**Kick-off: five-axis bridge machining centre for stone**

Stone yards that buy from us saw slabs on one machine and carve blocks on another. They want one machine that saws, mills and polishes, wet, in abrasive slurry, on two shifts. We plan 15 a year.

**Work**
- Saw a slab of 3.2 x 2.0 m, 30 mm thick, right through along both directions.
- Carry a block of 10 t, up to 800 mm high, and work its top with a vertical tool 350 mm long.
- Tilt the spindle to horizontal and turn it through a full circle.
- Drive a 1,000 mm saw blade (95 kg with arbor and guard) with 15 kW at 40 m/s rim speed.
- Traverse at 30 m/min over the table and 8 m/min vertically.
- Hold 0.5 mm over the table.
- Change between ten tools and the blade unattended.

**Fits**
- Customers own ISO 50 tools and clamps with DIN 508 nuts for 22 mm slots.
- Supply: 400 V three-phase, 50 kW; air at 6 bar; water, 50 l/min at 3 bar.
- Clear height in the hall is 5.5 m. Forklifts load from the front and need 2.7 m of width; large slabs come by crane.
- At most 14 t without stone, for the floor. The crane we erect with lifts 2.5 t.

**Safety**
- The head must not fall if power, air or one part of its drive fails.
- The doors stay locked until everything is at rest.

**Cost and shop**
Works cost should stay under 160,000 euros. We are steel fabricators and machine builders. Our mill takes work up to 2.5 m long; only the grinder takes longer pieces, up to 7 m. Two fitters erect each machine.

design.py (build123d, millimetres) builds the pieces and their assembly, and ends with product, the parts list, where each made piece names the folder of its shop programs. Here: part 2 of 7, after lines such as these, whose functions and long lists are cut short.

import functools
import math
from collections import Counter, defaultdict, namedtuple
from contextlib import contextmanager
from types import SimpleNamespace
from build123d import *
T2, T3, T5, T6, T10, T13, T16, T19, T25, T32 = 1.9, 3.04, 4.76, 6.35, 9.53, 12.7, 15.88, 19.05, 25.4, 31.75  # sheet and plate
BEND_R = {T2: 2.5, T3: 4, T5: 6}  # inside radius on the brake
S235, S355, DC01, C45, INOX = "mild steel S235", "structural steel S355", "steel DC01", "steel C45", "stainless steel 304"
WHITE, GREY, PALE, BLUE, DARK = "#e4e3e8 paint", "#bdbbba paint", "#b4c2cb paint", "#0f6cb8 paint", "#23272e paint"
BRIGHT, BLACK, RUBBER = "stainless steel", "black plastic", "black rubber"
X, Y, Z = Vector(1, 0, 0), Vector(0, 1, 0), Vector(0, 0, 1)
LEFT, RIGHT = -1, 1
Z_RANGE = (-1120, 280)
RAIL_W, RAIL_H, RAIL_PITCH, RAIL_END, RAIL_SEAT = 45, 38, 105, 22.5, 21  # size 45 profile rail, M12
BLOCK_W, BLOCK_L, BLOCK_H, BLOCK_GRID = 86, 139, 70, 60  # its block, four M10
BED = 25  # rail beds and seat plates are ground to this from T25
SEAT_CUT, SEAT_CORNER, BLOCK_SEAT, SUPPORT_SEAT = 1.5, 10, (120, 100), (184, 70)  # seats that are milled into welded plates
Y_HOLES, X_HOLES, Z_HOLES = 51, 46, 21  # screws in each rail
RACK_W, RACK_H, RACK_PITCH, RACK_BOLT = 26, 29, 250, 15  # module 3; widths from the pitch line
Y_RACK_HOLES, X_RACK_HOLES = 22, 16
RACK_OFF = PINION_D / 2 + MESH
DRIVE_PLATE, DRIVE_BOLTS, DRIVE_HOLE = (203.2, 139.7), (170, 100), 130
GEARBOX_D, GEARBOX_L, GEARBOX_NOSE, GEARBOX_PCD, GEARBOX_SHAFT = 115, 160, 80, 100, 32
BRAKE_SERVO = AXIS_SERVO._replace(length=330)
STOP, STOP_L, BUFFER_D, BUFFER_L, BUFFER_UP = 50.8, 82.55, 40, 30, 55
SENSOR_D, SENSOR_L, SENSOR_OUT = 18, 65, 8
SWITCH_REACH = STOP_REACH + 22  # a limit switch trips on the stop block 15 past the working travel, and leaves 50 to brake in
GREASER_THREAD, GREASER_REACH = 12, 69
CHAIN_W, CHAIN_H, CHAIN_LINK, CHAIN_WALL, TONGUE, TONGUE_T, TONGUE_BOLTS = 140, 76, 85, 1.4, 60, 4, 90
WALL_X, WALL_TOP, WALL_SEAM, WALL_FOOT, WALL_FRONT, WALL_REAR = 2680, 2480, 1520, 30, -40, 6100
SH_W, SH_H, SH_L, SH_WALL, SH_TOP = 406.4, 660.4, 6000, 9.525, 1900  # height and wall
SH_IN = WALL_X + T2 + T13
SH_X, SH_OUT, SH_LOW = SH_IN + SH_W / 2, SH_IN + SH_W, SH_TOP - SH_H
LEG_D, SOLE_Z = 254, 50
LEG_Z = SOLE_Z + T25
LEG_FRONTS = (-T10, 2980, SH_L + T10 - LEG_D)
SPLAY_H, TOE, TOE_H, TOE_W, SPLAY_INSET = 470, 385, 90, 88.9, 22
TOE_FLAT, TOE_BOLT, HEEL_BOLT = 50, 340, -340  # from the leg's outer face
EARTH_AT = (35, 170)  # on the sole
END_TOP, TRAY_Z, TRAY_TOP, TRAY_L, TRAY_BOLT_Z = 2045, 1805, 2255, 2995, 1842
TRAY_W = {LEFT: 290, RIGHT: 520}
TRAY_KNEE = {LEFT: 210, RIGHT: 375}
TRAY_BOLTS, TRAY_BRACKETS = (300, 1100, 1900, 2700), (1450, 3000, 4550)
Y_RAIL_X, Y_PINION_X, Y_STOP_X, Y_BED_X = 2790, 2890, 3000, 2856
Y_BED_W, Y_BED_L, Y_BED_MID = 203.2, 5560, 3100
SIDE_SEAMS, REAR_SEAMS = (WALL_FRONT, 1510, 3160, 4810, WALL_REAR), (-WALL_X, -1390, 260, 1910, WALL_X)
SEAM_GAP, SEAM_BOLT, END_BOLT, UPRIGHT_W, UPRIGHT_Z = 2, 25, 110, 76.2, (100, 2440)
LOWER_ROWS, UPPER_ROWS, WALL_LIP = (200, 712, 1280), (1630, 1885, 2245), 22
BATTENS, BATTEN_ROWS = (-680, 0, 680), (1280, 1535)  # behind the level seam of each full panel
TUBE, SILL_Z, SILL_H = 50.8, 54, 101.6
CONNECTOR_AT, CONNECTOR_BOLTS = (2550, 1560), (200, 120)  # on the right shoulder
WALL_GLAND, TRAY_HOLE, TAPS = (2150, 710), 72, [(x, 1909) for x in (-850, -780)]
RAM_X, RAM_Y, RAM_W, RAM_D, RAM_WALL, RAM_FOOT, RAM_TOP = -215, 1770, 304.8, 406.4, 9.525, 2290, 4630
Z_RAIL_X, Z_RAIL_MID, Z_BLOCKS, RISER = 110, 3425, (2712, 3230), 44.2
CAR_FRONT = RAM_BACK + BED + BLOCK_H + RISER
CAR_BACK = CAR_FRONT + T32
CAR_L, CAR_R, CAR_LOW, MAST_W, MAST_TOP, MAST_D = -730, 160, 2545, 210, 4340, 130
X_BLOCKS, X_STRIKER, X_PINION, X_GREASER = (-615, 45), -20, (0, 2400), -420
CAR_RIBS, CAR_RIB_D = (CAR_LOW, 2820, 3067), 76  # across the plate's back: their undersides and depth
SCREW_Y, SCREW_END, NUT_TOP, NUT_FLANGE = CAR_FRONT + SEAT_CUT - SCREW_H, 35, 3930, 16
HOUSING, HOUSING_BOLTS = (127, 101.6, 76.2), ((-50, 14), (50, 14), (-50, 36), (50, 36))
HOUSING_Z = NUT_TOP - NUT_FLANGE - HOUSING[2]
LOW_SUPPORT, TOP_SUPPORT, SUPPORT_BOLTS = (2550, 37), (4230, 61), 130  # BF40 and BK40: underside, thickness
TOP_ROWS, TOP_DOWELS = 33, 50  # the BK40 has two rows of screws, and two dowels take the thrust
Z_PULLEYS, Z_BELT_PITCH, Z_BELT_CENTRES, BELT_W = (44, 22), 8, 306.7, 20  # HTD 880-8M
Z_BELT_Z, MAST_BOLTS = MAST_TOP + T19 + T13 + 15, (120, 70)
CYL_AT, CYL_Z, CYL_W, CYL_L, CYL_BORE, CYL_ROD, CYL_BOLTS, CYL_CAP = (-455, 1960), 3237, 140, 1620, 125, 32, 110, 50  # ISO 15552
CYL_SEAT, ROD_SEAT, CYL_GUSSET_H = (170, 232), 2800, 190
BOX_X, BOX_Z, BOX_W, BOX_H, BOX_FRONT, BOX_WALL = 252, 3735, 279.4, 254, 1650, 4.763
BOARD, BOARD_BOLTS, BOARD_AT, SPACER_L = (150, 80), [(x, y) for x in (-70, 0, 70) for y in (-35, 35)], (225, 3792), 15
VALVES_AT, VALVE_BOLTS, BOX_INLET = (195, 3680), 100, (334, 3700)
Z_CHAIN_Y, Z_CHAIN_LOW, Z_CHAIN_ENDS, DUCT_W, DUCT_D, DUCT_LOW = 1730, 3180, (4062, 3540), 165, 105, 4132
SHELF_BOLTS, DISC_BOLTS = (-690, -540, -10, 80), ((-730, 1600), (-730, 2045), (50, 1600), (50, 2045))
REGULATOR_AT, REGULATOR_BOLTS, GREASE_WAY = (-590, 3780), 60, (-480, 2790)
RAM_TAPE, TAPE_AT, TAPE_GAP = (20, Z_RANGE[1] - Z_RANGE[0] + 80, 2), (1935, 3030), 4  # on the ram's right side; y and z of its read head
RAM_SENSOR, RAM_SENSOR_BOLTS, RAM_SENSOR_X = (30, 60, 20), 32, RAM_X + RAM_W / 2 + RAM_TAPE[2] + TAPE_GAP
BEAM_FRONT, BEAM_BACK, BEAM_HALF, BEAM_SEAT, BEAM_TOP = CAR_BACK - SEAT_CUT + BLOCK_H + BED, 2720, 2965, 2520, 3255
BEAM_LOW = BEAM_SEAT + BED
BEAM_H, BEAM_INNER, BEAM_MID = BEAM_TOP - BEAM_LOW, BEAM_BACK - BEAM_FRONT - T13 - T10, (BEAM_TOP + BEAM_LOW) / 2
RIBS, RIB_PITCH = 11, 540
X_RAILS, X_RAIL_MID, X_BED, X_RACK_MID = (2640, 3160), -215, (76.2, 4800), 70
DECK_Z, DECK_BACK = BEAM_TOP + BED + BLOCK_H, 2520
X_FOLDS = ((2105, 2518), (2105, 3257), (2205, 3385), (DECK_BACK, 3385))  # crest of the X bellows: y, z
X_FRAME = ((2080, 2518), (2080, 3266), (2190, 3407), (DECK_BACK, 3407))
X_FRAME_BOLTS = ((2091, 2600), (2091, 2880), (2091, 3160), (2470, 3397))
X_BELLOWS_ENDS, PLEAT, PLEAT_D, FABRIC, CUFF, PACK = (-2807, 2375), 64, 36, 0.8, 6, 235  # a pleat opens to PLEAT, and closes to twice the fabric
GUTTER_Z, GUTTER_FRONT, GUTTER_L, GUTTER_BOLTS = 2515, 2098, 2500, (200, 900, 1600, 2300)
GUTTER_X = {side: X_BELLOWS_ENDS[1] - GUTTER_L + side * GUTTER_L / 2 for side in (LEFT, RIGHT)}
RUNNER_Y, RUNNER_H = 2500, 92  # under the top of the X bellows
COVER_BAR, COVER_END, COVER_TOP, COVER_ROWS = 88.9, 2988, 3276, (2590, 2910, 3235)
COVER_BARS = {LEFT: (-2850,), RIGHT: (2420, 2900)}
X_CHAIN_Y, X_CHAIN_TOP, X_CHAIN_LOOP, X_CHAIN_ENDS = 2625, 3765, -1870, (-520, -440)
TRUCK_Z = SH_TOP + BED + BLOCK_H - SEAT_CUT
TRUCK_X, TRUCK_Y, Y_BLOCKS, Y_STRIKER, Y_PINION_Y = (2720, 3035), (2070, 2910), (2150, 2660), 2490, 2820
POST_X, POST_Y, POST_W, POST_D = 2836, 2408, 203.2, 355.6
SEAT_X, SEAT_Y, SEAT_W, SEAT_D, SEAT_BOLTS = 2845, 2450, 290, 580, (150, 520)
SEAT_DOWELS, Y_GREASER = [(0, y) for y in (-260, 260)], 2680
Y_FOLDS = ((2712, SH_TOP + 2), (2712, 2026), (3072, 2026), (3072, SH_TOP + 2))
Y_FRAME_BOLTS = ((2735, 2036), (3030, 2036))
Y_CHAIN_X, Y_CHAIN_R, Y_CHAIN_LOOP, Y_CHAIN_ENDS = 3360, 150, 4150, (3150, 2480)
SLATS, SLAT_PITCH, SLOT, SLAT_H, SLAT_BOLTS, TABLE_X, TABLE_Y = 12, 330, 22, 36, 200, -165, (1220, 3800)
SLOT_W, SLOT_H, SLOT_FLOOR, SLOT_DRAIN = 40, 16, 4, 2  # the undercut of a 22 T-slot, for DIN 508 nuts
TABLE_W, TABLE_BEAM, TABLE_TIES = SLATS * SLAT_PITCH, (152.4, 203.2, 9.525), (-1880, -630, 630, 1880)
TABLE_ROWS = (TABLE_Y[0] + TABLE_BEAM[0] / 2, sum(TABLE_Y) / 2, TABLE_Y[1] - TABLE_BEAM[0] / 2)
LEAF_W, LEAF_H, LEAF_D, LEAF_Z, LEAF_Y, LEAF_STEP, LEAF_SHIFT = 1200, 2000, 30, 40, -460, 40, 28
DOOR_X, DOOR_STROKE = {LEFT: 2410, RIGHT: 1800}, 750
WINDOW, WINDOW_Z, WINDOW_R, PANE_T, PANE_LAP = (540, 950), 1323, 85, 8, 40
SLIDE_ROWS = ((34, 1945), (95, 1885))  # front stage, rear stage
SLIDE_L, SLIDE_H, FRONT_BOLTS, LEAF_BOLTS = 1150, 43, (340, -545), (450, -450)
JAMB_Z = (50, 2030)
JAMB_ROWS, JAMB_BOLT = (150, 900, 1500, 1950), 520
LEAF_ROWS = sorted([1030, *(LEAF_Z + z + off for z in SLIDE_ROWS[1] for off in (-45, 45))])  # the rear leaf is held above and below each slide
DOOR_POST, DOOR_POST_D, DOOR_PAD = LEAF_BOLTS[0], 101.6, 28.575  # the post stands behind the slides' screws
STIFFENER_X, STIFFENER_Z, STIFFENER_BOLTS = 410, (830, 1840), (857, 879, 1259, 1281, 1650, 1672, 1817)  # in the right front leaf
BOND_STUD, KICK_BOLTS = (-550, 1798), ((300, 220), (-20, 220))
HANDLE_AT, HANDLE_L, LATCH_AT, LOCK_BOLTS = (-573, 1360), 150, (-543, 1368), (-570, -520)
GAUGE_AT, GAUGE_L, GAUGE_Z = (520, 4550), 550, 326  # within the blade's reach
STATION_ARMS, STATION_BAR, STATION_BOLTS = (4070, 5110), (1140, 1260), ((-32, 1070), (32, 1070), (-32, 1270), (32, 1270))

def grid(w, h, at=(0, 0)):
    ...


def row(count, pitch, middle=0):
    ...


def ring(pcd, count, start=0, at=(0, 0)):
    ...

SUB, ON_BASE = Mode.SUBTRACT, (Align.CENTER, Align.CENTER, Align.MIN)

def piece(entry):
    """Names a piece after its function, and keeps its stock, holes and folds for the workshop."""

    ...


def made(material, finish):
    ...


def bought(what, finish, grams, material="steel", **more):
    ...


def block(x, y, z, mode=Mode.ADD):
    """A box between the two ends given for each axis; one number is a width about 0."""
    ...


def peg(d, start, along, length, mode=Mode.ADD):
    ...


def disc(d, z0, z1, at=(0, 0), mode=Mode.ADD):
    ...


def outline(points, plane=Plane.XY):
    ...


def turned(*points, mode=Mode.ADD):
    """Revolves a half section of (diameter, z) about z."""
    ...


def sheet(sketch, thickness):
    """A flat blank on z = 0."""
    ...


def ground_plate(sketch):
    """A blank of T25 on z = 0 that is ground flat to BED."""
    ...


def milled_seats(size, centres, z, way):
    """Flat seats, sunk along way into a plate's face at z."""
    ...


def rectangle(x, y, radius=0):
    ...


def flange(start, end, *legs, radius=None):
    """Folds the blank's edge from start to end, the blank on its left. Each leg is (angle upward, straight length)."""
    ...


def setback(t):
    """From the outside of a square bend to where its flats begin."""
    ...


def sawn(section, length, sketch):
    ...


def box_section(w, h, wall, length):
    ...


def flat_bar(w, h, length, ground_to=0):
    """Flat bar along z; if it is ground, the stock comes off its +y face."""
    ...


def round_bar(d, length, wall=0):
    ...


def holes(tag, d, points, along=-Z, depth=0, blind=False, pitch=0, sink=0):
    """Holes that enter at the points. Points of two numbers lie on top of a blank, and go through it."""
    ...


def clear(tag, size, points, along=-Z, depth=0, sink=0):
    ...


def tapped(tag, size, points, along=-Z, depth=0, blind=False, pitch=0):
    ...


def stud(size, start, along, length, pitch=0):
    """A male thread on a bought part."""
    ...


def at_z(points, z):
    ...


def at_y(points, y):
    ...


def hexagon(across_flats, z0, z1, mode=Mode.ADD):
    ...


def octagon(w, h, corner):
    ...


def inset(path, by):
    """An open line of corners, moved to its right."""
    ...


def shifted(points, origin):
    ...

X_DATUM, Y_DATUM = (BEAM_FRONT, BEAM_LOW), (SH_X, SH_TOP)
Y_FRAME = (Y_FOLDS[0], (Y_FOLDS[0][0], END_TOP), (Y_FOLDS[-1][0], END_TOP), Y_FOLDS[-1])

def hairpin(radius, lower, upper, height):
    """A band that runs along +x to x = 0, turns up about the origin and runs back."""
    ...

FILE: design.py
def cable_chain(radius, lower, upper):
    """Links with side plates, pin holes and cross bars, and a bracket at each end. The links' ribs are left out."""
    turn = round(math.pi * radius / CHAIN_LINK)
    joints = [Pos(-x, y) for y, length in ((-radius, lower), (radius, upper)) for x in range(CHAIN_LINK, int(length) - 40, CHAIN_LINK)]
    joints += [Rot(0, 0, 180 * k / turn) * Pos(0, -radius) for k in range(turn + 1)]
    with BuildPart() as part:
        extrude(hairpin(radius, lower, upper, CHAIN_H), CHAIN_W / 2, both=True)
        extrude(hairpin(radius, lower, upper, CHAIN_H - 2 * CHAIN_WALL), CHAIN_W / 2 - CHAIN_WALL, both=True, mode=SUB)
        with Locations(*joints):
            Cylinder(8, CHAIN_W, mode=SUB)
            with Locations((0, CHAIN_H / 2), (0, -CHAIN_H / 2)):
                Box(12, 30, CHAIN_W, mode=SUB)
        for tag, way, length in (("lower", -1, lower), ("upper", 1, upper)):
            outer = way * (radius + CHAIN_H / 2)
            block((-length - TONGUE, -length), (outer, outer - way * TONGUE_T), CHAIN_W)
            clear(tag, 6, [(-length - TONGUE / 2, outer - way * TONGUE_T, z) for z in row(2, TONGUE_BOLTS)], Y * way, TONGUE_T)
    return part.part


X_CHAIN_R = (X_CHAIN_TOP - BEAM_TOP - CHAIN_H) / 2
X_CHAIN_AT = Vector(X_CHAIN_LOOP + X_CHAIN_R + CHAIN_H / 2, X_CHAIN_Y, (X_CHAIN_TOP + BEAM_TOP) / 2)
Y_CHAIN_AT = Vector(Y_CHAIN_X, Y_CHAIN_LOOP - Y_CHAIN_R - CHAIN_H / 2, TRAY_Z + T3 + CHAIN_H / 2 + Y_CHAIN_R)
Z_CHAIN_X = RAM_X + RAM_W / 2 + T19, BOX_X + BOX_W / 2 - T19
Z_CHAIN_R = (Z_CHAIN_X[1] - Z_CHAIN_X[0] - CHAIN_H) / 2
Z_CHAIN_AT = Vector(sum(Z_CHAIN_X) / 2, Z_CHAIN_Y, Z_CHAIN_LOW + Z_CHAIN_R + CHAIN_H / 2)
CHAIN = f"flexible cable chain of polyamide links, {CHAIN_W} x {CHAIN_H} outside, with strain-relief combs"


@bought(f"{CHAIN}, 2900 long", "#24262b plastic", 9000, "PA6", flexible=True)
def make_x_chain():
    return cable_chain(X_CHAIN_R, *(x - X_CHAIN_AT.X for x in X_CHAIN_ENDS))


@bought(f"{CHAIN}, 2800 long", "#24262b plastic", 8500, "PA6", flexible=True)
def make_y_chain():
    return cable_chain(Y_CHAIN_R, *(Y_CHAIN_AT.Y - y for y in Y_CHAIN_ENDS))


@bought(f"{CHAIN}, 1350 long", "#24262b plastic", 4200, "PA6", flexible=True)
def make_z_chain():
    return cable_chain(Z_CHAIN_R, *(z - Z_CHAIN_AT.Z for z in Z_CHAIN_ENDS))


# ================================================================ shoulders: welded; rail beds are ground and tapped after welding
SPLAY_ANGLE = math.degrees(math.atan2(SPLAY_H - TOE_H, TOE - TOE_FLAT))
SIDE_UPRIGHTS = (WALL_FRONT + END_BOLT, *SIDE_SEAMS[1:-1], WALL_REAR - END_BOLT - SEAM_BOLT)
JAMB_FOOT = {LEFT: 2850, RIGHT: 2738}  # the jambs' screws in the front legs


@made(S355, WHITE)
def make_shoulder_beam():
    with BuildPart() as part:
        box_section(SH_W, SH_H, SH_WALL, SH_L)
        rows = [*TRAY_BOLTS, *(SH_L - y for y in TRAY_BOLTS)]
        tapped("tray", 8, [(SH_W / 2, TRAY_BOLT_Z - SH_TOP + SH_H / 2, z) for z in rows], -X, SH_WALL)
    return part.part


def leg(jamb_x=None):
    with BuildPart() as part:
        box_section(SH_W, LEG_D, SH_WALL, SH_LOW - T10 - LEG_Z)
        if jamb_x:
            tapped("jamb", 8, [(jamb_x, -LEG_D / 2, z - LEG_Z) for z in JAMB_ROWS if z < SH_LOW], Y, SH_WALL)
    return part.part


@made(S355, WHITE)
def make_leg():
    return leg()


@made(S355, WHITE)
def make_left_front_leg():
    return leg(SH_X - JAMB_FOOT[LEFT])


@made(S355, WHITE)
def make_right_front_leg():
    return leg(JAMB_FOOT[RIGHT] - SH_X)


@made(S235, WHITE)
def make_leg_head():
    with BuildPart() as part:
        sheet(rectangle(SH_W, LEG_D, 2 * SH_WALL), T10)
    return part.part


@made(S235, WHITE)
def make_sole():
    toe = SPLAY_INSET, SPLAY_INSET + TOE_W + 2 * T10
    with BuildPart() as part:
        sheet(outline([(-SH_W, 0), (0, 0), (toe[0], toe[0]), (TOE, toe[0]), (TOE, toe[1]), (LEG_D - toe[1], toe[1]), (0, LEG_D), (-SH_W, LEG_D)]), T25)
        tapped("foot", 24, [(TOE_BOLT, sum(toe) / 2), (HEEL_BOLT, LEG_D / 2)])
        tapped("earth", 8, [EARTH_AT])
    return part.part


@made(S235, WHITE)
def make_splay_cheek():
    with BuildPart() as part:
        sheet(outline([(0, 0), (TOE, 0), (TOE, TOE_H - 6), (TOE - 6, TOE_H), (TOE - TOE_FLAT, TOE_H), (0, SPLAY_H)]), T10)
    return part.part


@made(S235, WHITE)
def make_splay_back():
    with BuildPart() as part:
        sheet(rectangle((0, math.hypot(SPLAY_H - TOE_H, TOE - TOE_FLAT) - 12), (0, TOE_W)), T6)
    return part.part


@made(S235, WHITE)
def make_toe_cap():
    with BuildPart() as part:
        sheet(rectangle((TOE_BOLT - TOE, -setback(T5)), (0, TOE_W)), T5)
        flange((-setback(T5), 0), (-setback(T5), TOE_W), (90, TOE_H - 1 - setback(T5)))
    return part.part


def end_plate(side, front):
    """Closes the beam and the tray; the rear one carries the bellows."""
    out = SH_W + TRAY_W[side]
    corners = [(0, SH_LOW), (SH_W, SH_LOW), (SH_W, TRAY_Z - TRAY_KNEE[side]), (out, TRAY_Z), (out, END_TOP), (0, END_TOP)]
    with BuildPart() as part:
        sheet(outline(shifted(corners, (0, SH_LOW))), T10)
        if front:
            tapped("jamb", 8, [(JAMB_FOOT[side] - SH_IN, z - SH_LOW) for z in JAMB_ROWS if z > SH_LOW])
        else:
            tapped("bellows", 6, shifted(Y_FRAME_BOLTS, (SH_IN, SH_LOW)))
    return part.part


@made(S235, WHITE)
def make_left_front_plate():
    return end_plate(LEFT, True)


@made(S235, WHITE)
def make_left_rear_plate():
    return end_plate(LEFT, False)


@made(S235, WHITE)
def make_right_front_plate():
    return end_plate(RIGHT, True)


@made(S235, WHITE)
def make_right_rear_plate():
    return end_plate(RIGHT, False)


@made(S235, WHITE)
def make_tray_bracket():
    with BuildPart() as part:
        sheet(outline([(0, 0), (0, -TRAY_KNEE[LEFT]), (20, -TRAY_KNEE[LEFT]), (TRAY_W[LEFT] - 10, -20), (TRAY_W[LEFT] - 10, 0)]), T10)
    return part.part


def tray(side, chain_y=None):
    """The outer guard: a floor, a flange on the beam and a tall wall with a lip. x runs outward."""
    width, back = TRAY_W[side], setback(T3)
    with BuildPart() as part:
        sheet(rectangle((back, width - back), TRAY_L), T3)
        flange((back, TRAY_L / 2), (back, -TRAY_L / 2), (90, 60 - back))
        flange((width - back, -TRAY_L / 2), (width - back, TRAY_L / 2), (90, TRAY_TOP - TRAY_Z - 2 * back), (-90, 18))
        clear("beam", 8, [(T3, y - SH_L / 4, TRAY_BOLT_Z - TRAY_Z) for y in TRAY_BOLTS], -X, T3)
        if chain_y is not None:
            clear("chain", 6, [(x, chain_y) for x in row(2, TONGUE_BOLTS, Y_CHAIN_X - SH_OUT)])
        elif side == RIGHT:
            holes("cables", 100, [(TRAY_HOLE, CONNECTOR_AT[0] - SH_L / 4)])
    return part.part


@made(S235, WHITE)
def make_left_tray():
    return tray(LEFT)


@made(S235, WHITE)
def make_right_tray():
    return tray(RIGHT)


@made(S235, WHITE)
def make_chain_tray():
    return tray(RIGHT, Y_CHAIN_ENDS[0] - TONGUE / 2 - 0.75 * SH_L)


def bed(width, length, rail=None, rack=None):
    """A ground flat, tapped for a rail, a rack or both: (x, number of screws)."""
    with BuildPart() as part:
        flat_bar(width, T25, length, BED)
        for tag, size, line, pitch in (("rail", 12, rail, RAIL_PITCH), ("rack", 8, rack, RACK_PITCH)):
            if line:
                tapped(tag, size, [(line[0], BED - T25 / 2, z) for z in row(line[1], pitch, length / 2)], -Y, BED)
    return part.part


@made(S235, WHITE)
def make_y_bed():
    return bed(Y_BED_W, Y_BED_L, (Y_RAIL_X - Y_BED_X, Y_HOLES), (Y_PINION_X + RACK_OFF + RACK_BOLT - Y_BED_X, Y_RACK_HOLES))


@made(S235, WHITE)
def make_stop_block():
    with BuildPart() as part:
        flat_bar(STOP, STOP, STOP_L)
        tapped("buffer", 8, [(STOP / 2, 0, BUFFER_UP)], -X, 20, blind=True)
    return part.part


@made(S235, WHITE)
def make_striker():
    with BuildPart() as part:
        flat_bar(STOP, STOP, STOP_L)
    return part.part


def upright(columns):
    with BuildPart() as part:
        flat_bar(UPRIGHT_W, T13, UPRIGHT_Z[1] - UPRIGHT_Z[0])
        tapped("wall", 6, [(x, T13 / 2, z - UPRIGHT_Z[0]) for x in columns for z in LOWER_ROWS + UPPER_ROWS], -Y, T13)
    return part.part


@made(S235, WHITE)
def make_seam_upright():
    return upright(row(2, 2 * SEAM_BOLT))


@made(S235, WHITE)
def make_end_upright():
    return upright([0])


STRINGERS = [(a + LEG_D, b) for a, b in zip(LEG_FRONTS, LEG_FRONTS[1:])]


def stringer(span):
    with BuildPart() as part:
        box_section(TUBE, 2 * TUBE, 4.763, span[1] - span[0])
    return part.part


@made(S235, WHITE)
def make_front_stringer():
    return stringer(STRINGERS[0])


@made(S235, WHITE)
def make_rear_stringer():
    return stringer(STRINGERS[1])


@made(S235, WHITE)
def make_connector_plate():
    with BuildPart() as part:
        sheet(rectangle(CONNECTOR_BOLTS[0] + 40, CONNECTOR_BOLTS[1] + 40, 6), T13)
        tapped("box", 8, grid(*CONNECTOR_BOLTS))
    return part.part


@made(S235, WHITE)
def make_station_backing():
    with BuildPart() as part:
        sheet(rectangle(100, (-20, 480), 6), T13)
        tapped("station", 10, shifted(STATION_BOLTS, (0, STATION_BOLTS[0][1] - 20)))
    return part.part


# ================================================================ walls
def panel_columns(seams, k, ends):
    """A panel's two columns of screws, from its middle."""
    columns = [ends[0] if k == 0 else seams[k] + SEAM_BOLT, ends[1] if k == len(seams) - 2 else seams[k + 1] - SEAM_BOLT]
    return [c - (seams[k] + seams[k + 1]) / 2 for c in columns]


SIDE_ENDS, REAR_ENDS = (SIDE_UPRIGHTS[0], SIDE_UPRIGHTS[-1]), (END_BOLT + SEAM_BOLT - WALL_X, WALL_X - END_BOLT - SEAM_BOLT)


def lower_panel(seams, k, ends, station=None, gland=None):
    middle = (seams[k] + seams[k + 1]) / 2
    with BuildPart() as part:
        sheet(rectangle(seams[k + 1] - seams[k] - SEAM_GAP, (0, WALL_SEAM - WALL_FOOT - SEAM_GAP)), T2)
        clear("frame", 6, [(x, z - WALL_FOOT) for x in panel_columns(seams, k, ends) for z in LOWER_ROWS])
        if k in (1, 2):
            clear("batten", 6, [(x, BATTEN_ROWS[0] - WALL_FOOT) for x in BATTENS])
        if station:
            clear("station", 10, shifted(STATION_BOLTS, (middle - station, WALL_FOOT)))
        if gland:
            holes("gland", 40, shifted([gland], (middle, WALL_FOOT)))
    return part.part


def upper_panel(seams, k, ends, hand=1, taps=()):
    """With a lip along its top; hand -1 is the mirrored panel."""
    half, top = (seams[k + 1] - seams[k] - SEAM_GAP) / 2, WALL_TOP - WALL_SEAM - setback(T2)
    with BuildPart() as part:
        sheet(rectangle(2 * half, (0, top)), T2)
        flange((half, top), (-half, top), (90, WALL_LIP - setback(T2)))
        clear("frame", 6, [(hand * x, z - WALL_SEAM) for x in panel_columns(seams, k, ends) for z in UPPER_ROWS])
        if k in (1, 2):
            clear("batten", 6, [(x, BATTEN_ROWS[1] - WALL_SEAM) for x in BATTENS])
        for x, z in taps:
            holes("tap", 22.5, [((seams[k] + seams[k + 1]) / 2 - x, z - WALL_SEAM)])
    return part.part


@made(DC01, GREY)
def make_lower_panel():
    return lower_panel(SIDE_SEAMS, 1, SIDE_ENDS)


@made(DC01, GREY)
def make_lower_front_panel():
    return lower_panel(SIDE_SEAMS, 0, SIDE_ENDS)


@made(DC01, GREY)
def make_lower_corner_panel():
    return lower_panel(SIDE_SEAMS, 3, SIDE_ENDS)


@made(DC01, GREY)
def make_lower_short_panel():
    return lower_panel(REAR_SEAMS, 3, REAR_ENDS)


@made(DC01, GREY)
def make_gland_panel():
    return lower_panel(SIDE_SEAMS, 1, SIDE_ENDS, gland=WALL_GLAND)


@made(DC01, GREY)
def make_station_panel():
    return lower_panel(SIDE_SEAMS, 2, SIDE_ENDS, station=STATION_ARMS[0])


@made(DC01, GREY)
def make_station_corner_panel():
    return lower_panel(SIDE_SEAMS, 3, SIDE_ENDS, station=STATION_ARMS[1])


@made(DC01, GREY)
def make_upper_panel():
    return upper_panel(SIDE_SEAMS, 1, SIDE_ENDS)


@made(DC01, GREY)
def make_tap_panel():
    return upper_panel(REAR_SEAMS, 1, REAR_ENDS, taps=TAPS)


@bought("bulkhead water tap M22 x 1.5 with knob", "#1a5fa8 plastic", 180, "brass")
def make_water_tap():
    with BuildPart() as part:
        turned((0, 0), (36, 0), (36, 6), (26, 8), (26, 40), (46, 44), (46, 62), (30, 70), (0, 70))
        stud(22, (0, 0, 0), -Z, 24, pitch=1.5)
    return part.part


@bought("lock nut M22 x 1.5", "brass", 18, "brass")
def make_tap_nut():
    with BuildPart() as part:
        hexagon(27, 0, 8)
        tapped("tap", 22, [(0, 0, 0)], Z, 8, pitch=1.5)
    return part.part


@made(DC01, GREY)
def make_right_front_panel():
    return upper_panel(SIDE_SEAMS, 0, SIDE_ENDS)


@made(DC01, GREY)
def make_left_front_panel():
    return upper_panel(SIDE_SEAMS, 0, SIDE_ENDS, -1)


@made(DC01, GREY)
def make_right_corner_panel():
    return upper_panel(SIDE_SEAMS, 3, SIDE_ENDS)


@made(DC01, GREY)
def make_left_corner_panel():
    return upper_panel(SIDE_SEAMS, 3, SIDE_ENDS, -1)


@made(DC01, GREY)
def make_upper_short_panel():
    return upper_panel(REAR_SEAMS, 3, REAR_ENDS, -1)


@made(S235, WHITE)
def make_wall_batten():
    with BuildPart() as part:
        flat_bar(TUBE, T13, BATTEN_ROWS[1] - BATTEN_ROWS[0] + 40)
        tapped("wall", 6, [(0, T13 / 2, z - BATTEN_ROWS[0] + 20) for z in BATTEN_ROWS], -Y, T13)
    return part.part


def rear_post(columns):
    with BuildPart() as part:
        box_section(2 * TUBE, 76.2, 6.35, UPRIGHT_Z[1] - T13)
        tapped("wall", 6, [(x, -38.1, z - T13) for x in columns for z in LOWER_ROWS + UPPER_ROWS], Y, 6.35)
    return part.part


@made(S235, WHITE)
def make_seam_post():
    return rear_post(row(2, 2 * SEAM_BOLT))


@made(S235, WHITE)
def make_end_post():
    return rear_post([0])


@made(S235, WHITE)
def make_post_base():
    with BuildPart() as part:
        sheet(rectangle(160, (-150, 200), 10), T13)
        holes("anchor", 22, [(-45, 150), (45, 150)])
    return part.part


@made(S235, WHITE)
def make_rear_rail():
    with BuildPart() as part:
        box_section(TUBE, TUBE, 3.175, REAR_ENDS[1] - REAR_ENDS[0])
    return part.part


@made(S235, PALE)
def make_sill():
    with BuildPart() as part:
        box_section(SILL_H, SILL_H, 6.35, 2 * WALL_X - 10)
    return part.part


@made(S235, PALE)
def make_sill_foot():
    with BuildPart() as part:
        flat_bar(TUBE, TUBE, SILL_Z - T13)
    return part.part


@made(S235, DARK)
def make_gauge_base():
    with BuildPart() as part:
        sheet(rectangle(200, 200, 10), T13)
        holes("anchor", 18, grid(150, 150))
    return part.part


@made(S235, DARK)
def make_gauge_post():
    with BuildPart() as part:
        box_section(TUBE, TUBE, 6.35, GAUGE_Z - TUBE - T13)
    return part.part


@made(S235, PALE)
def make_gauge_beam():
    with BuildPart() as part:
        box_section(TUBE, TUBE, 6.35, GAUGE_L + 20)
        tapped("gauge", 6, [(0, TUBE / 2, z) for z in row(2, GAUGE_L - 20, GAUGE_L / 2 + 10)], -Y, 6.35)
    return part.part


@bought("blade diameter gauge, sprung touch bar with 24 V switch", BRIGHT, 2500, "aluminium")
def make_blade_gauge():
    with BuildPart() as part:
        peg(40, (-GAUGE_L / 2 + 30, 0, 30), X, GAUGE_L - 60)
        for x in row(2, GAUGE_L - 70):
            block((x - 10, x + 10), 56, (0, 60))
            block((x, math.copysign(GAUGE_L / 2, x)), 40, (0, 6))
        clear("beam", 6, at_z([(x, 0) for x in row(2, GAUGE_L - 20)], 6), -Z, 6)
    return part.part


# ================================================================ table
@made(S235, WHITE)
def make_table_beam():
    with BuildPart() as part:
        box_section(*TABLE_BEAM, TABLE_W)
        spots = [z for slat in row(SLATS, SLAT_PITCH, TABLE_W / 2) for z in row(2, SLAT_BOLTS, slat)]
        tapped("slat", 8, [(0, TABLE_BEAM[1] / 2, z) for z in spots], -Y, TABLE_BEAM[2])
    return part.part


@made(S235, WHITE)
def make_table_tie():
    with BuildPart() as part:
        box_section(TABLE_BEAM[0], TABLE_BEAM[0], TABLE_BEAM[2], TABLE_ROWS[1] - TABLE_ROWS[0] - TABLE_BEAM[0])
    return part.part


@made(S235, WHITE)
def make_table_cap():
    with BuildPart() as part:
        sheet(rectangle(TABLE_BEAM[0] - 8, TABLE_BEAM[1] - 8, 15), T10)
    return part.part


@made(S235, WHITE)
def make_lifting_stub():
    with BuildPart() as part:
        round_bar(76.2, 50)
    return part.part


@made(S235, WHITE)
def make_table_pad():
    with BuildPart() as part:
        sheet(rectangle(200, (-50, 150), 10), T10)
        holes("anchor", 22, [(0, 115)])
    return part.part


@made("aluminium 6063-T6", "aluminium")
def make_slat():
    half, length = (SLAT_PITCH - SLOT) / 2, TABLE_Y[1] - TABLE_Y[0]
    lip, root, roof = (SLAT_PITCH - SLOT_DRAIN) / 2, (SLAT_PITCH - SLOT_W) / 2, SLOT_FLOOR + SLOT_H  # two slats form a T-slot and its floor
    edge = [(lip, 0), (lip, SLOT_FLOOR), (root, SLOT_FLOOR), (root, roof), (half, roof), (half, SLAT_H - 2), (half - 2, SLAT_H)]
    grooves = [(x + dx, SLAT_H - deep) for x in row(7, 26)[::-1] for dx, deep in ((9, 0), (0, 1.5), (-9, 0))]
    contour = [*edge, *grooves, *((-x, y) for x, y in edge[::-1])]
    chambers = [[(x + middle, y + 16) for x, y in octagon(52, 20, 2)] for middle in row(3, 60)]
    with BuildPart() as part:
        with BuildSketch() as section:
            Polygon(*contour, align=None)
            for chamber in chambers:
                Polygon(*chamber, align=None, mode=SUB)
        sawn({"type": "polygon", "outline": contour, "holes": chambers}, length, section.sketch)
        clear("beam", 8, [(x, SLAT_H, y - TABLE_Y[0]) for x in row(2, SLAT_BOLTS) for y in TABLE_ROWS], -Y, SLAT_H, sink=18.9)
    return part.part


# ================================================================ doors: three telescopic leaves a side, the rear one on a jamb and a post
def leaf(front_bolts=(), stage=None, carries=None, side=0):
    """A folded pan with a window; it hangs on the slides of one stage and carries those of another. x points to the left."""
    a, low, high = LEAF_W / 2 - setback(T2), setback(T2), LEAF_H - setback(T2)
    lip, clear_of_slides = (90, LEAF_D - setback(T2)), SLIDE_ROWS[1][0] + SLIDE_H
    with BuildPart() as part:
        with BuildSketch() as blank:
            add(rectangle(2 * a, (low, high)))
            with Locations((0, WINDOW_Z)):
                RectangleRounded(*WINDOW, WINDOW_R, mode=SUB)
        sheet(blank.sketch, T2)
        flange((-a, low), (a, low), lip)
        flange((a, high), (-a, high), lip)
        flange((a, clear_of_slides), (a, SLIDE_ROWS[1][1] - SLIDE_H), lip)
        flange((-a, SLIDE_ROWS[1][1] - SLIDE_H), (-a, clear_of_slides), lip)
        if stage is not None:
            clear("hung", 8, [(x, y) for x in front_bolts or LEAF_BOLTS for y in SLIDE_ROWS[stage]])
        if carries is not None:
            clear("slide", 8, [(x, y) for x in LEAF_BOLTS for y in SLIDE_ROWS[carries]])
        if stage is None:
            clear("jamb", 8, [(-side * JAMB_BOLT, z - LEAF_Z) for z in LEAF_ROWS])
            clear("post", 8, [(side * DOOR_POST, z - LEAF_Z) for z in LEAF_ROWS])
        if stage == 0:
            clear("lock", 4, [(-side * x, LEAF_H, 17) for x in LOCK_BOLTS], -Y, T2)
            x, y = HANDLE_AT if side == LEFT else LATCH_AT
            clear("handle", 6, [(-side * x, v) for v in row(2, HANDLE_L if side == LEFT else 40, y)])
            clear("bond", 8, [(-side * BOND_STUD[0], BOND_STUD[1])])
        if stage == 0 and side == RIGHT:
            clear("stiffener", 5, [(STIFFENER_X, y) for y in STIFFENER_BOLTS])
            clear("kick", 5, KICK_BOLTS)
    return part.part


@made(DC01, BLUE)
def make_left_front_leaf():
    return leaf(FRONT_BOLTS, 0, side=LEFT)


@made(DC01, BLUE)
def make_right_front_leaf():
    return leaf([-x for x in FRONT_BOLTS], 0, side=RIGHT)


@made(DC01, BLUE)
def make_middle_leaf():
    return leaf(stage=1, carries=0)


@made(DC01, BLUE)
def make_left_rear_leaf():
    return leaf(carries=1, side=LEFT)


@made(DC01, BLUE)
def make_right_rear_leaf():
    return leaf(carries=1, side=RIGHT)


@made(S235, BLUE)
def make_leaf_stiffener():
    with BuildPart() as part:
        flat_bar(25.4, T13, STIFFENER_Z[1] - STIFFENER_Z[0])
        tapped("leaf", 5, [(0, T13 / 2, z - STIFFENER_Z[0]) for z in STIFFENER_BOLTS], -Y, T13)
    return part.part


@made(S235, BLUE)
def make_kick_bar():
    length = KICK_BOLTS[0][0] - KICK_BOLTS[1][0]
    with BuildPart() as part:
        flat_bar(25.4, T13, length + 200)
        tapped("leaf", 5, [(0, T13 / 2, z) for z in (100, 100 + length)], -Y, T13)
    return part.part


@made("PC", "clear")
def make_pane():
    with BuildPart() as part:  # bonded with elastic polyurethane on the leaf's inside, so that a blow presses it onto its lap
        sheet(rectangle(*(size + 2 * PANE_LAP for size in WINDOW), WINDOW_R + PANE_LAP), PANE_T)
    return part.part


JAMB_Y = LEAF_Y + 2 * LEAF_STEP + T2
JAMB_TURN = {LEFT: 90, RIGHT: 50}

def jamb(side):
    """A Z of plate from the shoulder's face to the rear leaf. Its screws in the shoulder lie on x = 0, and it folds toward -x."""
    turn, r = math.radians(JAMB_TURN[side]), BEND_R[T5]
    web = (-T10 - T5 - JAMB_Y - (2 * r + T5) * (1 - math.cos(turn))) / math.sin(turn)
    leaf_x = -abs(DOOR_X[side] + 2 * LEAF_SHIFT + JAMB_BOLT - JAMB_FOOT[side])
    across, root = web * math.cos(turn) + (2 * r + T5) * math.sin(turn), -25
    half, middle = (JAMB_Z[1] - JAMB_Z[0]) / 2, sum(JAMB_Z) / 2
    with BuildPart() as part:
        sheet(rectangle((root, 18), 2 * half), T5)
        flange((root, half), (root, -half), (JAMB_TURN[side], web), (-JAMB_TURN[side], root - across - leaf_x + 20))
        clear("shoulder", 8, [(0, z - middle) for z in JAMB_ROWS])
        clear("leaf", 8, [(leaf_x, z - middle, -T10 - JAMB_Y) for z in LEAF_ROWS], -Z, T5)
        if side == LEFT:  # room for the heads of the slides' screws
            holes("heads", 18, [(leaf_x + JAMB_BOLT - LEAF_BOLTS[0], LEAF_Z + z - middle, -T10 - JAMB_Y) for z in SLIDE_ROWS[1]], -Z, T5)
    return part.part


@made(S235, GREY)
def make_left_jamb():
    return jamb(LEFT)


@made(S235, GREY)
def make_right_jamb():
    return jamb(RIGHT)


@made(S235, DARK)
def make_door_post():
    with BuildPart() as part:
        box_section(TUBE, DOOR_POST_D, 6.35, JAMB_Z[1] - T16)
    return part.part


@made(S235, DARK)
def make_door_pad():
    with BuildPart() as part:
        flat_bar(TUBE, DOOR_PAD, TUBE)
        tapped("leaf", 8, [(0, -DOOR_PAD / 2, TUBE / 2)], Y, 16, blind=True)
    return part.part


@made(S235, DARK)
def make_door_base():
    with BuildPart() as part:
        sheet(rectangle(160, (-60, 175), 6), T16)
        holes("anchor", 18, [(x, y) for x in (-55, 55) for y in (-20, 145)])
    return part.part


DOOR_SLIDE = f"telescopic ball slide 43 x 38 x {SLIDE_L}, stroke {DOOR_STROKE}, with end stops"
SLIDE_T, SLIDE_LUG = LEAF_STEP - T2, 520


@bought(DOOR_SLIDE, "zinc steel", 3600)
def make_slide_track():
    with BuildPart() as part:
        block(SLIDE_L, SLIDE_H, (0, 28))
        block(SLIDE_L, 31, (13, 23), SUB)
        block(SLIDE_L, 21, (23, 28), SUB)
        block((SLIDE_LUG - 10 - DOOR_STROKE, SLIDE_LUG + 10), (8, 14), (8, 13), SUB)
        tapped("leaf", 8, [(x + LEAF_SHIFT, 0, 0) for x in LEAF_BOLTS], Z, 13)
    return part.part


@bought(DOOR_SLIDE, "zinc steel", 2600)
def make_slide_runner():
    with BuildPart() as part:
        block(SLIDE_L, 30.9, (13.05, 22.95))
        block(SLIDE_L, 20.9, (22, SLIDE_T))
        block((SLIDE_LUG - 10, SLIDE_LUG + 10), (8.5, 13.5), (9, 14))
        tapped("leaf", 8, [(x, 0, SLIDE_T) for x in (*LEAF_BOLTS, *FRONT_BOLTS)], -Z, 13, blind=True)
    return part.part


@bought("bow handle 150, M6", BLACK, 90, "PA6")
def make_bow_handle():
    with BuildPart() as part:
        for y in row(2, HANDLE_L):
            disc(24, 0, 38, (0, y))
        peg(22, (0, -HANDLE_L / 2 - 14, 40), Y, HANDLE_L + 28)
        tapped("leaf", 6, [(0, y, 0) for y in row(2, HANDLE_L)], Z, 14, blind=True)
    return part.part


@bought("fixed lever door handle 160, M6", BLACK, 220, "PA6")
def make_lever_handle():
    with BuildPart() as part:
        turned((0, 0), (62, 0), (62, 20), (34, 26), (34, 58), (0, 58))
        peg(24, (0, 0, 44), X, 150)
        tapped("leaf", 6, [(0, y, 0) for y in row(2, 40)], Z, 12, blind=True)
    return part.part


LOCK_GAP, LOCK_H, LOCK_TAIL, LOCK_BOLT, BOLT_IN = 4, 30, -62, 10, 22  # the gap as the doors are shut; the bolt, and how far it enters
LOCK_NOSE = (DOOR_X[LEFT] + DOOR_X[RIGHT] - 4 * DOOR_STROKE - LOCK_GAP + sum(LOCK_BOLTS)) / 2
LOCK_HOLES = at_z([(x, 0) for x in row(2, LOCK_BOLTS[1] - LOCK_BOLTS[0])], LOCK_H)


@bought("coded guard lock 120 x 30 x 25 for a ball-headed bolt, spring locked, 1000 N, solenoid and escape release, two channels, 24 V", "#d8d8dc plastic", 220, "PA6")
def make_guard_lock():
    with BuildPart() as part:  # its catch closes behind the bolt's head
        block((LOCK_TAIL, LOCK_NOSE), 25, (0, LOCK_H))
        with Locations(Plane((LOCK_NOSE, 0, LOCK_H / 2), z_dir=-X).location):
            Cylinder(LOCK_BOLT / 2 + 1, BOLT_IN + 4, align=ON_BASE, mode=SUB)
            Cone(11, 0, 11, align=ON_BASE, mode=SUB)
        clear("leaf", 4, LOCK_HOLES, -Z, LOCK_H)
    return part.part


@bought("coded actuator for a guard lock, with a floating ball-headed steel bolt", "#d8d8dc plastic", 130, "PA6")
def make_lock_actuator():
    head = LOCK_NOSE + LOCK_GAP + BOLT_IN - LOCK_BOLT / 2
    with BuildPart() as part:
        block((-38, LOCK_NOSE), 25, (0, LOCK_H))
        peg(6, (LOCK_NOSE, 0, LOCK_H / 2), X, head - LOCK_NOSE)
        with Locations((head, 0, LOCK_H / 2)):
            Sphere(LOCK_BOLT / 2)
        clear("leaf", 4, LOCK_HOLES, -Z, LOCK_H)
    return part.part


# ================================================================ trucks; their seats are milled or ground after welding, and the bridge is dowelled once it is square
TRUCK_DATUM = (Y_RAIL_X, Y_STRIKER)
TRUCK_TOP, POST_TOP = TRUCK_Z + T32, BEAM_SEAT - BED
Y_SEATS = [(0, y - Y_STRIKER) for y in Y_BLOCKS]
Y_ARM_Z = Y_CHAIN_AT.Z + Y_CHAIN_R + CHAIN_H / 2


def drive_seat(at):
    """Where a drive plate is screwed down; its holes have room to set the mesh."""
    tapped("drive", 12, grid(*DRIVE_BOLTS, at))


@made(S355, WHITE)
def make_truck_plate():
    pinion_at, *switches = shifted([(Y_PINION_X, Y_PINION_Y), *((Y_STOP_X, y) for y in row(2, 2 * SWITCH_REACH, Y_STRIKER))], TRUCK_DATUM)
    with BuildPart() as part:
        with BuildSketch() as blank:
            add(rectangle(*(tuple(v - zero for v in span) for span, zero in zip((TRUCK_X, TRUCK_Y), TRUCK_DATUM))))
            with Locations(pinion_at):
                Circle(DRIVE_HOLE / 2, mode=SUB)
        sheet(blank.sketch, T32)
        for z, way in ((0, Z), (T32, -Z)):  # the left truck has the plate the other way up
            milled_seats(BLOCK_SEAT[::-1], Y_SEATS, z, way)
        clear("block", 10, at_z([p for at in Y_SEATS for p in grid(BLOCK_GRID, BLOCK_GRID, at)], T32 - SEAT_CUT), -Z, T32 - 2 * SEAT_CUT)
        drive_seat(pinion_at)
        tapped("greaser", GREASER_THREAD, shifted([(Y_PINION_X + RACK_OFF, Y_GREASER)], TRUCK_DATUM))
        tapped("switch", SENSOR_D, switches, pitch=1)
    return part.part


@made(S355, WHITE)
def make_truck_post():
    with BuildPart() as part:
        box_section(POST_W, POST_D, 9.525, POST_TOP - TRUCK_TOP)
    return part.part


@made(S355, WHITE)
def make_truck_head():
    with BuildPart() as part:
        ground_plate(rectangle(SEAT_W, SEAT_D, 10))
        clear("bridge", 16, grid(*SEAT_BOLTS))
        holes("dowel", 12, SEAT_DOWELS)
    return part.part


@made(S235, WHITE)
def make_truck_gusset():
    reach = SEAT_X + SEAT_W / 2 - POST_X - POST_W / 2
    with BuildPart() as part:
        sheet(outline([(0, 0), (0, -90), (10, -90), (reach, -10), (reach, 0)]), T13)
    return part.part


@made(S235, WHITE)
def make_runway_frame():
    with BuildPart() as part:
        sheet(outline(shifted([(Y_FRAME[0][0], SH_TOP), *Y_FRAME[1:3], (Y_FRAME[3][0], SH_TOP)], Y_DATUM)), T6)
        tapped("bellows", 6, shifted(Y_FRAME_BOLTS, Y_DATUM))
    return part.part


@made(S235, WHITE)
def make_truck_frame():
    with BuildPart() as part:
        sheet(outline(shifted([*Y_FRAME, *inset(Y_FOLDS, PLEAT_D + FABRIC)[::-1]], Y_DATUM)), T6)
        tapped("bellows", 6, shifted(Y_FRAME_BOLTS, Y_DATUM))
    return part.part


def chain_arm(length, chain_at):
    with BuildPart() as part:
        flat_bar(TONGUE + 16.2, T13, length)
        tapped("chain", 6, [(0, T13 / 2, z) for z in row(2, TONGUE_BOLTS, chain_at)], -Y, T13)
    return part.part


@made(S235, WHITE)
def make_y_chain_arm():
    reach = Y_CHAIN_X - POST_X - POST_W / 2
    return chain_arm(reach + CHAIN_W / 2, reach)


@made(S235, "blackened steel")
def make_drive_plate():
    with BuildPart() as part:
        block(*DRIVE_PLATE, (0, T19))
        turned((0, 0), (GEARBOX_NOSE, 0), (GEARBOX_NOSE, T19 - 0.5), (GEARBOX_NOSE + 1, T19), (0, T19), mode=SUB)
        clear("gearbox", 10, at_z(ring(GEARBOX_PCD, 4, 45), T19), -Z, T19)
        holes("seat", 14.5, at_z(grid(*DRIVE_BOLTS), T19), -Z, T19)
    return part.part


# ================================================================ bridge: a welded box with cross ribs; each skin is two lengths, butt welded on a rib
HAND_HOLES = [x for x in row(RIBS - 1, RIB_PITCH) if x > 0]


@made(S355, WHITE)
def make_beam_front():
    with BuildPart() as part:
        sheet(rectangle((0, BEAM_HALF), BEAM_H), T13)
        tapped("gutter", 6, [(x, -BEAM_H / 2, T13 / 2) for x in GUTTER_BOLTS], Y, 14, blind=True)
    return part.part


@made(S355, WHITE)
def make_beam_back():
    with BuildPart() as part:
        with BuildSketch() as blank:
            add(rectangle((0, BEAM_HALF), BEAM_H))
            with Locations(*((x, 0) for x in HAND_HOLES)):
                SlotOverall(380, 260, rotation=90, mode=SUB)
        sheet(blank.sketch, T10)
    return part.part


X_CHAIN_BOLT = X_CHAIN_ENDS[0] + TONGUE / 2
BEAM_INNER_MID = BEAM_FRONT + T13 + BEAM_INNER / 2


def beam_flange(chain=False):
    with BuildPart() as part:
        sheet(rectangle((0, BEAM_HALF), BEAM_INNER), T13)
        if chain:
            tapped("chain", 6, [(-X_CHAIN_BOLT, y) for y in row(2, TONGUE_BOLTS, X_CHAIN_Y - BEAM_INNER_MID)])
    return part.part


@made(S355, WHITE)
def make_beam_flange():
    return beam_flange()


@made(S355, WHITE)
def make_beam_chain_flange():
    return beam_flange(chain=True)


@made(S355, WHITE)
def make_beam_rib():
    with BuildPart() as part:
        with BuildSketch() as blank:
            Polygon(*octagon(BEAM_INNER, BEAM_H - 2 * T13, 20), align=None)
            SlotOverall(420, 220, rotation=90, mode=SUB)
        sheet(blank.sketch, T10)
    return part.part


@made(S355, WHITE)
def make_beam_end():
    with BuildPart() as part:
        sheet(rectangle((0, BEAM_BACK - BEAM_FRONT), BEAM_H), T13)
    return part.part


@made(S355, WHITE)
def make_beam_foot():
    with BuildPart() as part:
        ground_plate(rectangle(SEAT_W - 20, SEAT_D, 10))
        tapped("truck", 16, grid(*SEAT_BOLTS))
        holes("dowel", 12, SEAT_DOWELS)
    return part.part


@made(S235, WHITE)
def make_x_bed():
    return bed(*X_BED, rail=(0, X_HOLES))


@made(S235, WHITE)
def make_x_rack_bed():
    return bed(38.1, X_RACK_HOLES * RACK_PITCH, rack=(0, X_RACK_HOLES))


def x_frame(inner):
    with BuildPart() as part:
        sheet(outline(shifted([*X_FRAME, *inner], X_DATUM)), T6)
        tapped("bellows", 6, shifted(X_FRAME_BOLTS, X_DATUM))
    return part.part


@made(S235, WHITE)
def make_beam_bellows_frame():
    return x_frame([(DECK_BACK, BEAM_TOP), (BEAM_FRONT, BEAM_TOP), (BEAM_FRONT, BEAM_LOW + 1), (2150, BEAM_LOW + 1), (2150, X_FRAME[0][1])])


def gutter(side):
    """Shuts the slot under an X bellows, whose pleats stand on it. x counts from its middle, y from the beam's front."""
    half, back, web = GUTTER_L / 2 - 0.5, setback(T2), -8
    high = BEAM_LOW - GUTTER_Z
    with BuildPart() as part:
        sheet(rectangle(2 * half, (GUTTER_FRONT - BEAM_FRONT, web - back)), T2)
        flange((half, web - back), (-half, web - back), (90, high - 2 * back), (-90, 24))
        holes("beam", 7.5, [(side * x - GUTTER_X[side], T13 / 2, high - T2) for x in GUTTER_BOLTS], Z, T2)  # with room for the welded beam's errors
    return part.part


@made(DC01, GREY)
def make_left_gutter():
    return gutter(LEFT)


@made(DC01, GREY)
def make_right_gutter():
    return gutter(RIGHT)


RUNNER_L = (X_BELLOWS_ENDS[1] - X_BELLOWS_ENDS[0]) / 2


@made(S235, WHITE)
def make_bellows_runner():
    with BuildPart() as part:
        sheet(rectangle(RUNNER_L - 2, (0, RUNNER_H)), T6)
    return part.part


@made(S235, WHITE)
def make_cover_bar():
    with BuildPart() as part:
        box_section(TUBE, COVER_BAR, 6.35, BEAM_H)
        tapped("cover", 6, [(0, -COVER_BAR / 2, z - BEAM_LOW) for z in COVER_ROWS], Y, 6.35)
    return part.part


def end_cover(side):
    """Hides the beam's end beyond the bellows. x points to the left, from the cover's outer end."""
    back, width = setback(T2), COVER_END - abs(X_BELLOWS_ENDS[side > 0]) - T6 - 4
    near, far, top = side * back, side * width, COVER_TOP - BEAM_SEAT - back
    with BuildPart() as part:
        sheet(rectangle((near, far), (0, top)), T2)
        flange((max(near, far), top), (min(near, far), top), (90, COVER_BAR))
        flange(*[(near, top), (near, 30)][::side], (90, COVER_BAR))
        clear("bar", 6, [(side * COVER_END - x, z - BEAM_SEAT) for x in COVER_BARS[side] for z in COVER_ROWS])
    return part.part


@made(DC01, WHITE)
def make_left_end_cover():
    return end_cover(LEFT)


@made(DC01, WHITE)
def make_right_end_cover():
    return end_cover(RIGHT)


# ================================================================ carriage; its plate counts from the ram's middle and its own lower edge
CAR_DATUM = (RAM_X, CAR_LOW)
DECK_TOP = DECK_Z + T32
Z_SWITCHES = [(RAM_X, HOUSING_Z + HOUSING[2] / 2 + end) for end in Z_RANGE]
LEAD_WAY, GRIP_AT = (115, Z_SWITCHES[0][1]), (BOARD_AT[0] + 90, BOARD_AT[1])
X_SWITCHES = [(x, BEAM_MID) for x in row(2, 2 * SWITCH_REACH, X_STRIKER)]
RISERS = [(RAM_X + side * Z_RAIL_X, z) for side in (LEFT, RIGHT) for z in Z_BLOCKS]
X_SEATS = shifted([(x, z) for x in X_BLOCKS for z in X_RAILS], CAR_DATUM)
SUPPORT_SEATS = shifted([(RAM_X, z + thick / 2) for z, thick in (LOW_SUPPORT, TOP_SUPPORT)], CAR_DATUM)


@made(S355, WHITE)
def make_carriage_plate():
    mast, ear = row(2, MAST_W, RAM_X), (BOX_X + BOX_W / 2 + 8, BOX_Z - BOX_H / 2 - 8, BOX_Z + BOX_H / 2 + 8)
    corners = [
        *[(CAR_L, CAR_LOW), (CAR_R, CAR_LOW), (CAR_R, ear[1] - 110), (ear[0], ear[1]), (ear[0], ear[2]), (mast[1], ear[2]), (mast[1], MAST_TOP)],
        *[(mast[0], MAST_TOP), (mast[0], 3850), (-645, 3850), (-645, 3720), (-520, 3720), (-520, 3625), (-700, 3465), (-665, DECK_TOP + 12), (-677, DECK_TOP), (CAR_L, DECK_TOP)],
    ]
    spots = functools.partial(shifted, origin=CAR_DATUM)
    with BuildPart() as part:
        with BuildSketch() as blank:
            Polygon(*spots(corners), align=None)
            with Locations(*spots([BOX_INLET])):
                Circle(45, mode=SUB)
            with Locations(*spots([(RAM_X, HOUSING_Z + 25)])):
                RectangleRounded(124, 50, 8, mode=SUB)  # to reach the nut housing's screws
        sheet(blank.sketch, T32)
        milled_seats(BLOCK_SEAT, X_SEATS, 0, Z)
        milled_seats(SUPPORT_SEAT, SUPPORT_SEATS, T32, -Z)
        clear("x block", 10, [p for at in X_SEATS for p in grid(BLOCK_GRID, BLOCK_GRID, at)])
        clear("z block", 10, spots([p for at in RISERS for p in grid(BLOCK_GRID, BLOCK_GRID, at)]))
        tapped("support", 12, [(x, SUPPORT_SEATS[0][1]) for x in row(2, SUPPORT_BOLTS)] + grid(SUPPORT_BOLTS, TOP_ROWS, SUPPORT_SEATS[1]))
        holes("dowel", 12, [(x, SUPPORT_SEATS[1][1]) for x in row(2, TOP_DOWELS)])
        tapped("switch", SENSOR_D, spots(X_SWITCHES + Z_SWITCHES), pitch=1)
        holes("way", 20, spots([LEAD_WAY, GREASE_WAY]))
        tapped("grip", 6, spots([(GRIP_AT[0], GRIP_AT[1] + 15)]), depth=16, blind=True)
        tapped("board", 3, spots([(BOARD_AT[0] + x, BOARD_AT[1] + z) for x, z in BOARD_BOLTS]), depth=8, blind=True)
        for (x, z), across in ((VALVES_AT, VALVE_BOLTS), (REGULATOR_AT, REGULATOR_BOLTS)):
            tapped("air", 6, spots([(u, z) for u in row(2, across, x)]), depth=16, blind=True)
        tapped("shelf", 10, [(x - RAM_X, 0, T32 / 2) for x in SHELF_BOLTS], Y, 25, blind=True)
    return part.part


@made(S355, WHITE)
def make_carriage_rib():
    left, right, notch = CAR_L + 12, CAR_R - 12, row(2, 40, GREASE_WAY[0])  # grease lines pass in the notch
    corners = [(left, 0), (notch[0], 0), (notch[0], 16), (notch[1], 16), (notch[1], 0), (right, 0), (right, 30), (right - 46, CAR_RIB_D), (left + 46, CAR_RIB_D), (left, 30)]
    with BuildPart() as part:
        sheet(outline(shifted(corners, (RAM_X, 0))), T16)
    return part.part


@made(S355, WHITE)
def make_deck():
    pinion_at = (X_PINION[0] - RAM_X, X_PINION[1] - CAR_BACK)
    with BuildPart() as part:
        with BuildSketch() as blank:
            add(rectangle((CAR_L - RAM_X, CAR_R - RAM_X), (0, DECK_BACK - CAR_BACK)))
            with Locations(pinion_at):
                Circle(DRIVE_HOLE / 2, mode=SUB)
        sheet(blank.sketch, T32)
        drive_seat(pinion_at)
        tapped("greaser", GREASER_THREAD, [(X_GREASER - RAM_X, pinion_at[1] + RACK_OFF)])
    return part.part


@made(S355, WHITE)
def make_mast_rib():
    high = MAST_TOP - DECK_TOP
    with BuildPart() as part:
        sheet(outline([(12, 0), (340, 0), (340, 30), (MAST_D, 480), (MAST_D, high), (0, high), (0, 12)]), T13)
    return part.part


MAST_MID = CAR_BACK + MAST_D / 2 - 15


@made(S235, WHITE)
def make_mast_cap():
    with BuildPart() as part:
        sheet(rectangle(MAST_W, (CAR_FRONT - MAST_MID, CAR_BACK + MAST_D - MAST_MID)), T19)
        tapped("motor plate", 10, grid(MAST_BOLTS[0] - 20, MAST_BOLTS[1]))
    return part.part


Z_MOTOR_Y, GUARD_BOLTS = SCREW_Y + Z_BELT_CENTRES, (196, 200)


@made(S235, WHITE)
def make_z_motor_plate():
    motor = (0, Z_MOTOR_Y - MAST_MID)
    with BuildPart() as part:
        sheet(rectangle(GUARD_BOLTS[0] + 24, (CAR_FRONT - MAST_MID, motor[1] + 75), 8), T13)
        holes("pilot", BRAKE_SERVO.pilot + 0.4, [motor])
        holes("mast", 13, grid(MAST_BOLTS[0] - 20, MAST_BOLTS[1]))  # with room to tighten the belt
        tapped("servo", 8, ring(BRAKE_SERVO.pcd, 4, 45, motor))
        tapped("guard", 6, grid(*GUARD_BOLTS, (0, 60)))
    return part.part


@made(DC01, WHITE)
def make_belt_guard():
    half, back, span = 84 - setback(T2), setback(T2), (SCREW_Y - 75 - MAST_MID, Z_MOTOR_Y + 70 - MAST_MID)
    with BuildPart() as part:
        sheet(rectangle(2 * half, span), T2)
        for side in (LEFT, RIGHT):
            flange(*[(side * half, y) for y in (SCREW_Y - MAST_MID, span[1])][::side], (90, 55 - 2 * back), (-90, 24))
        clear("plate", 6, at_z(grid(*GUARD_BOLTS, (0, 60)), 55), -Z, T2)
    return part.part


@made(S235, WHITE)
def make_riser():
    with BuildPart() as part:
        flat_bar(88.9, 44.45, 110, RISER)
        clear("block", 10, at_y(grid(BLOCK_GRID, BLOCK_GRID, (0, 55)), RISER - 44.45 / 2), -Y, RISER)
    return part.part


@made(S235, WHITE)
def make_carriage_bellows_frame():
    return x_frame(inset(X_FOLDS, PLEAT_D + FABRIC)[::-1])


@made(S235, WHITE)
def make_cylinder_seat():
    reach = CAR_FRONT - CYL_AT[1]
    with BuildPart() as part:
        with BuildSketch() as blank:
            add(rectangle((CYL_W / 2 + 10 - CYL_SEAT[0], CYL_W / 2 + 10), (reach - CYL_SEAT[1], reach)))
            Circle(32, mode=SUB)
        sheet(blank.sketch, T19)
        clear("cylinder", 12, grid(CYL_BOLTS, CYL_BOLTS))
    return part.part


@made(S235, WHITE)
def make_cylinder_gusset():
    with BuildPart() as part:
        sheet(outline([(0, 0), (0, -CYL_GUSSET_H), (90, -CYL_GUSSET_H), (CYL_SEAT[1], -25), (CYL_SEAT[1], 0)]), T10)
    return part.part


@made(S235, WHITE)
def make_x_chain_arm():
    reach = X_CHAIN_Y - CAR_BACK
    return chain_arm(reach + CHAIN_W / 2, reach)


@made(S235, WHITE)
def make_ram_sensor_arm():
    reach = CAR_FRONT - TAPE_AT[0]
    with BuildPart() as part:
        flat_bar(TUBE, T13, reach + RAM_SENSOR[0] / 2)
        clear("sensor", 6, [(x, -T13 / 2, reach) for x in row(2, RAM_SENSOR_BOLTS)], Y, T13)
    return part.part


LID_BOLTS = row(2, 160)
LEAD_X, LEAD_Y = 140, CAR_FRONT - 85  # where the switches' leads rise into the box


@made(S235, "#cfd2d8 paint")
def make_wiring_box():
    with BuildPart() as part:
        box_section(BOX_W, BOX_H, BOX_WALL, CAR_FRONT - BOX_FRONT - setback(T2))
        over_chain = (Z_CHAIN_X[1] - CHAIN_H / 2 - BOX_X, CAR_FRONT - Z_CHAIN_Y)
        holes("cables", 70, [(over_chain[0], -BOX_H / 2, over_chain[1])], Y, BOX_WALL)
        holes("leads", 25, [(LEAD_X - BOX_X, -BOX_H / 2, CAR_FRONT - LEAD_Y)], Y, BOX_WALL)
        for side in (LEFT, RIGHT):
            tapped("lid", 4, [(side * BOX_W / 2, y, CAR_FRONT - BOX_FRONT - 22) for y in LID_BOLTS], -X * side, BOX_WALL)
    return part.part


@made(DC01, "#cfd2d8 paint")
def make_wiring_lid():
    half = BOX_W / 2 + 0.03 - BEND_R[T2]
    with BuildPart() as part:
        sheet(rectangle(2 * half, BOX_H), T2)
        holes("vent", 7, [(0, 0), *ring(24, 6), *ring(46, 12), *ring(68, 18)])
        for side in (LEFT, RIGHT):
            flange((side * half, -side * BOX_H / 2), (side * half, side * BOX_H / 2), (90, 30))
            clear("box", 4, [(side * (half + setback(T2)), y, 22) for y in LID_BOLTS], -X * side, T2)
    return part.part


@made(S235, WHITE)
def make_chain_lug():
    with BuildPart() as part:
        flat_bar(CHAIN_W - 0.3, T19, TONGUE + 8)
        tapped("chain", 6, [(x, T19 / 2, TONGUE / 2) for x in row(2, TONGUE_BOLTS)], -Y, T19)
    return part.part


@piece({"material": "FR4", "finish": "green"})
def make_valve_board():
    with BuildPart() as part:
        sheet(rectangle(*BOARD), 1.6)
        holes("spacer", 3.2, BOARD_BOLTS)
    return part.part


SHELF_DATUM = (RAM_X, RAM_Y)
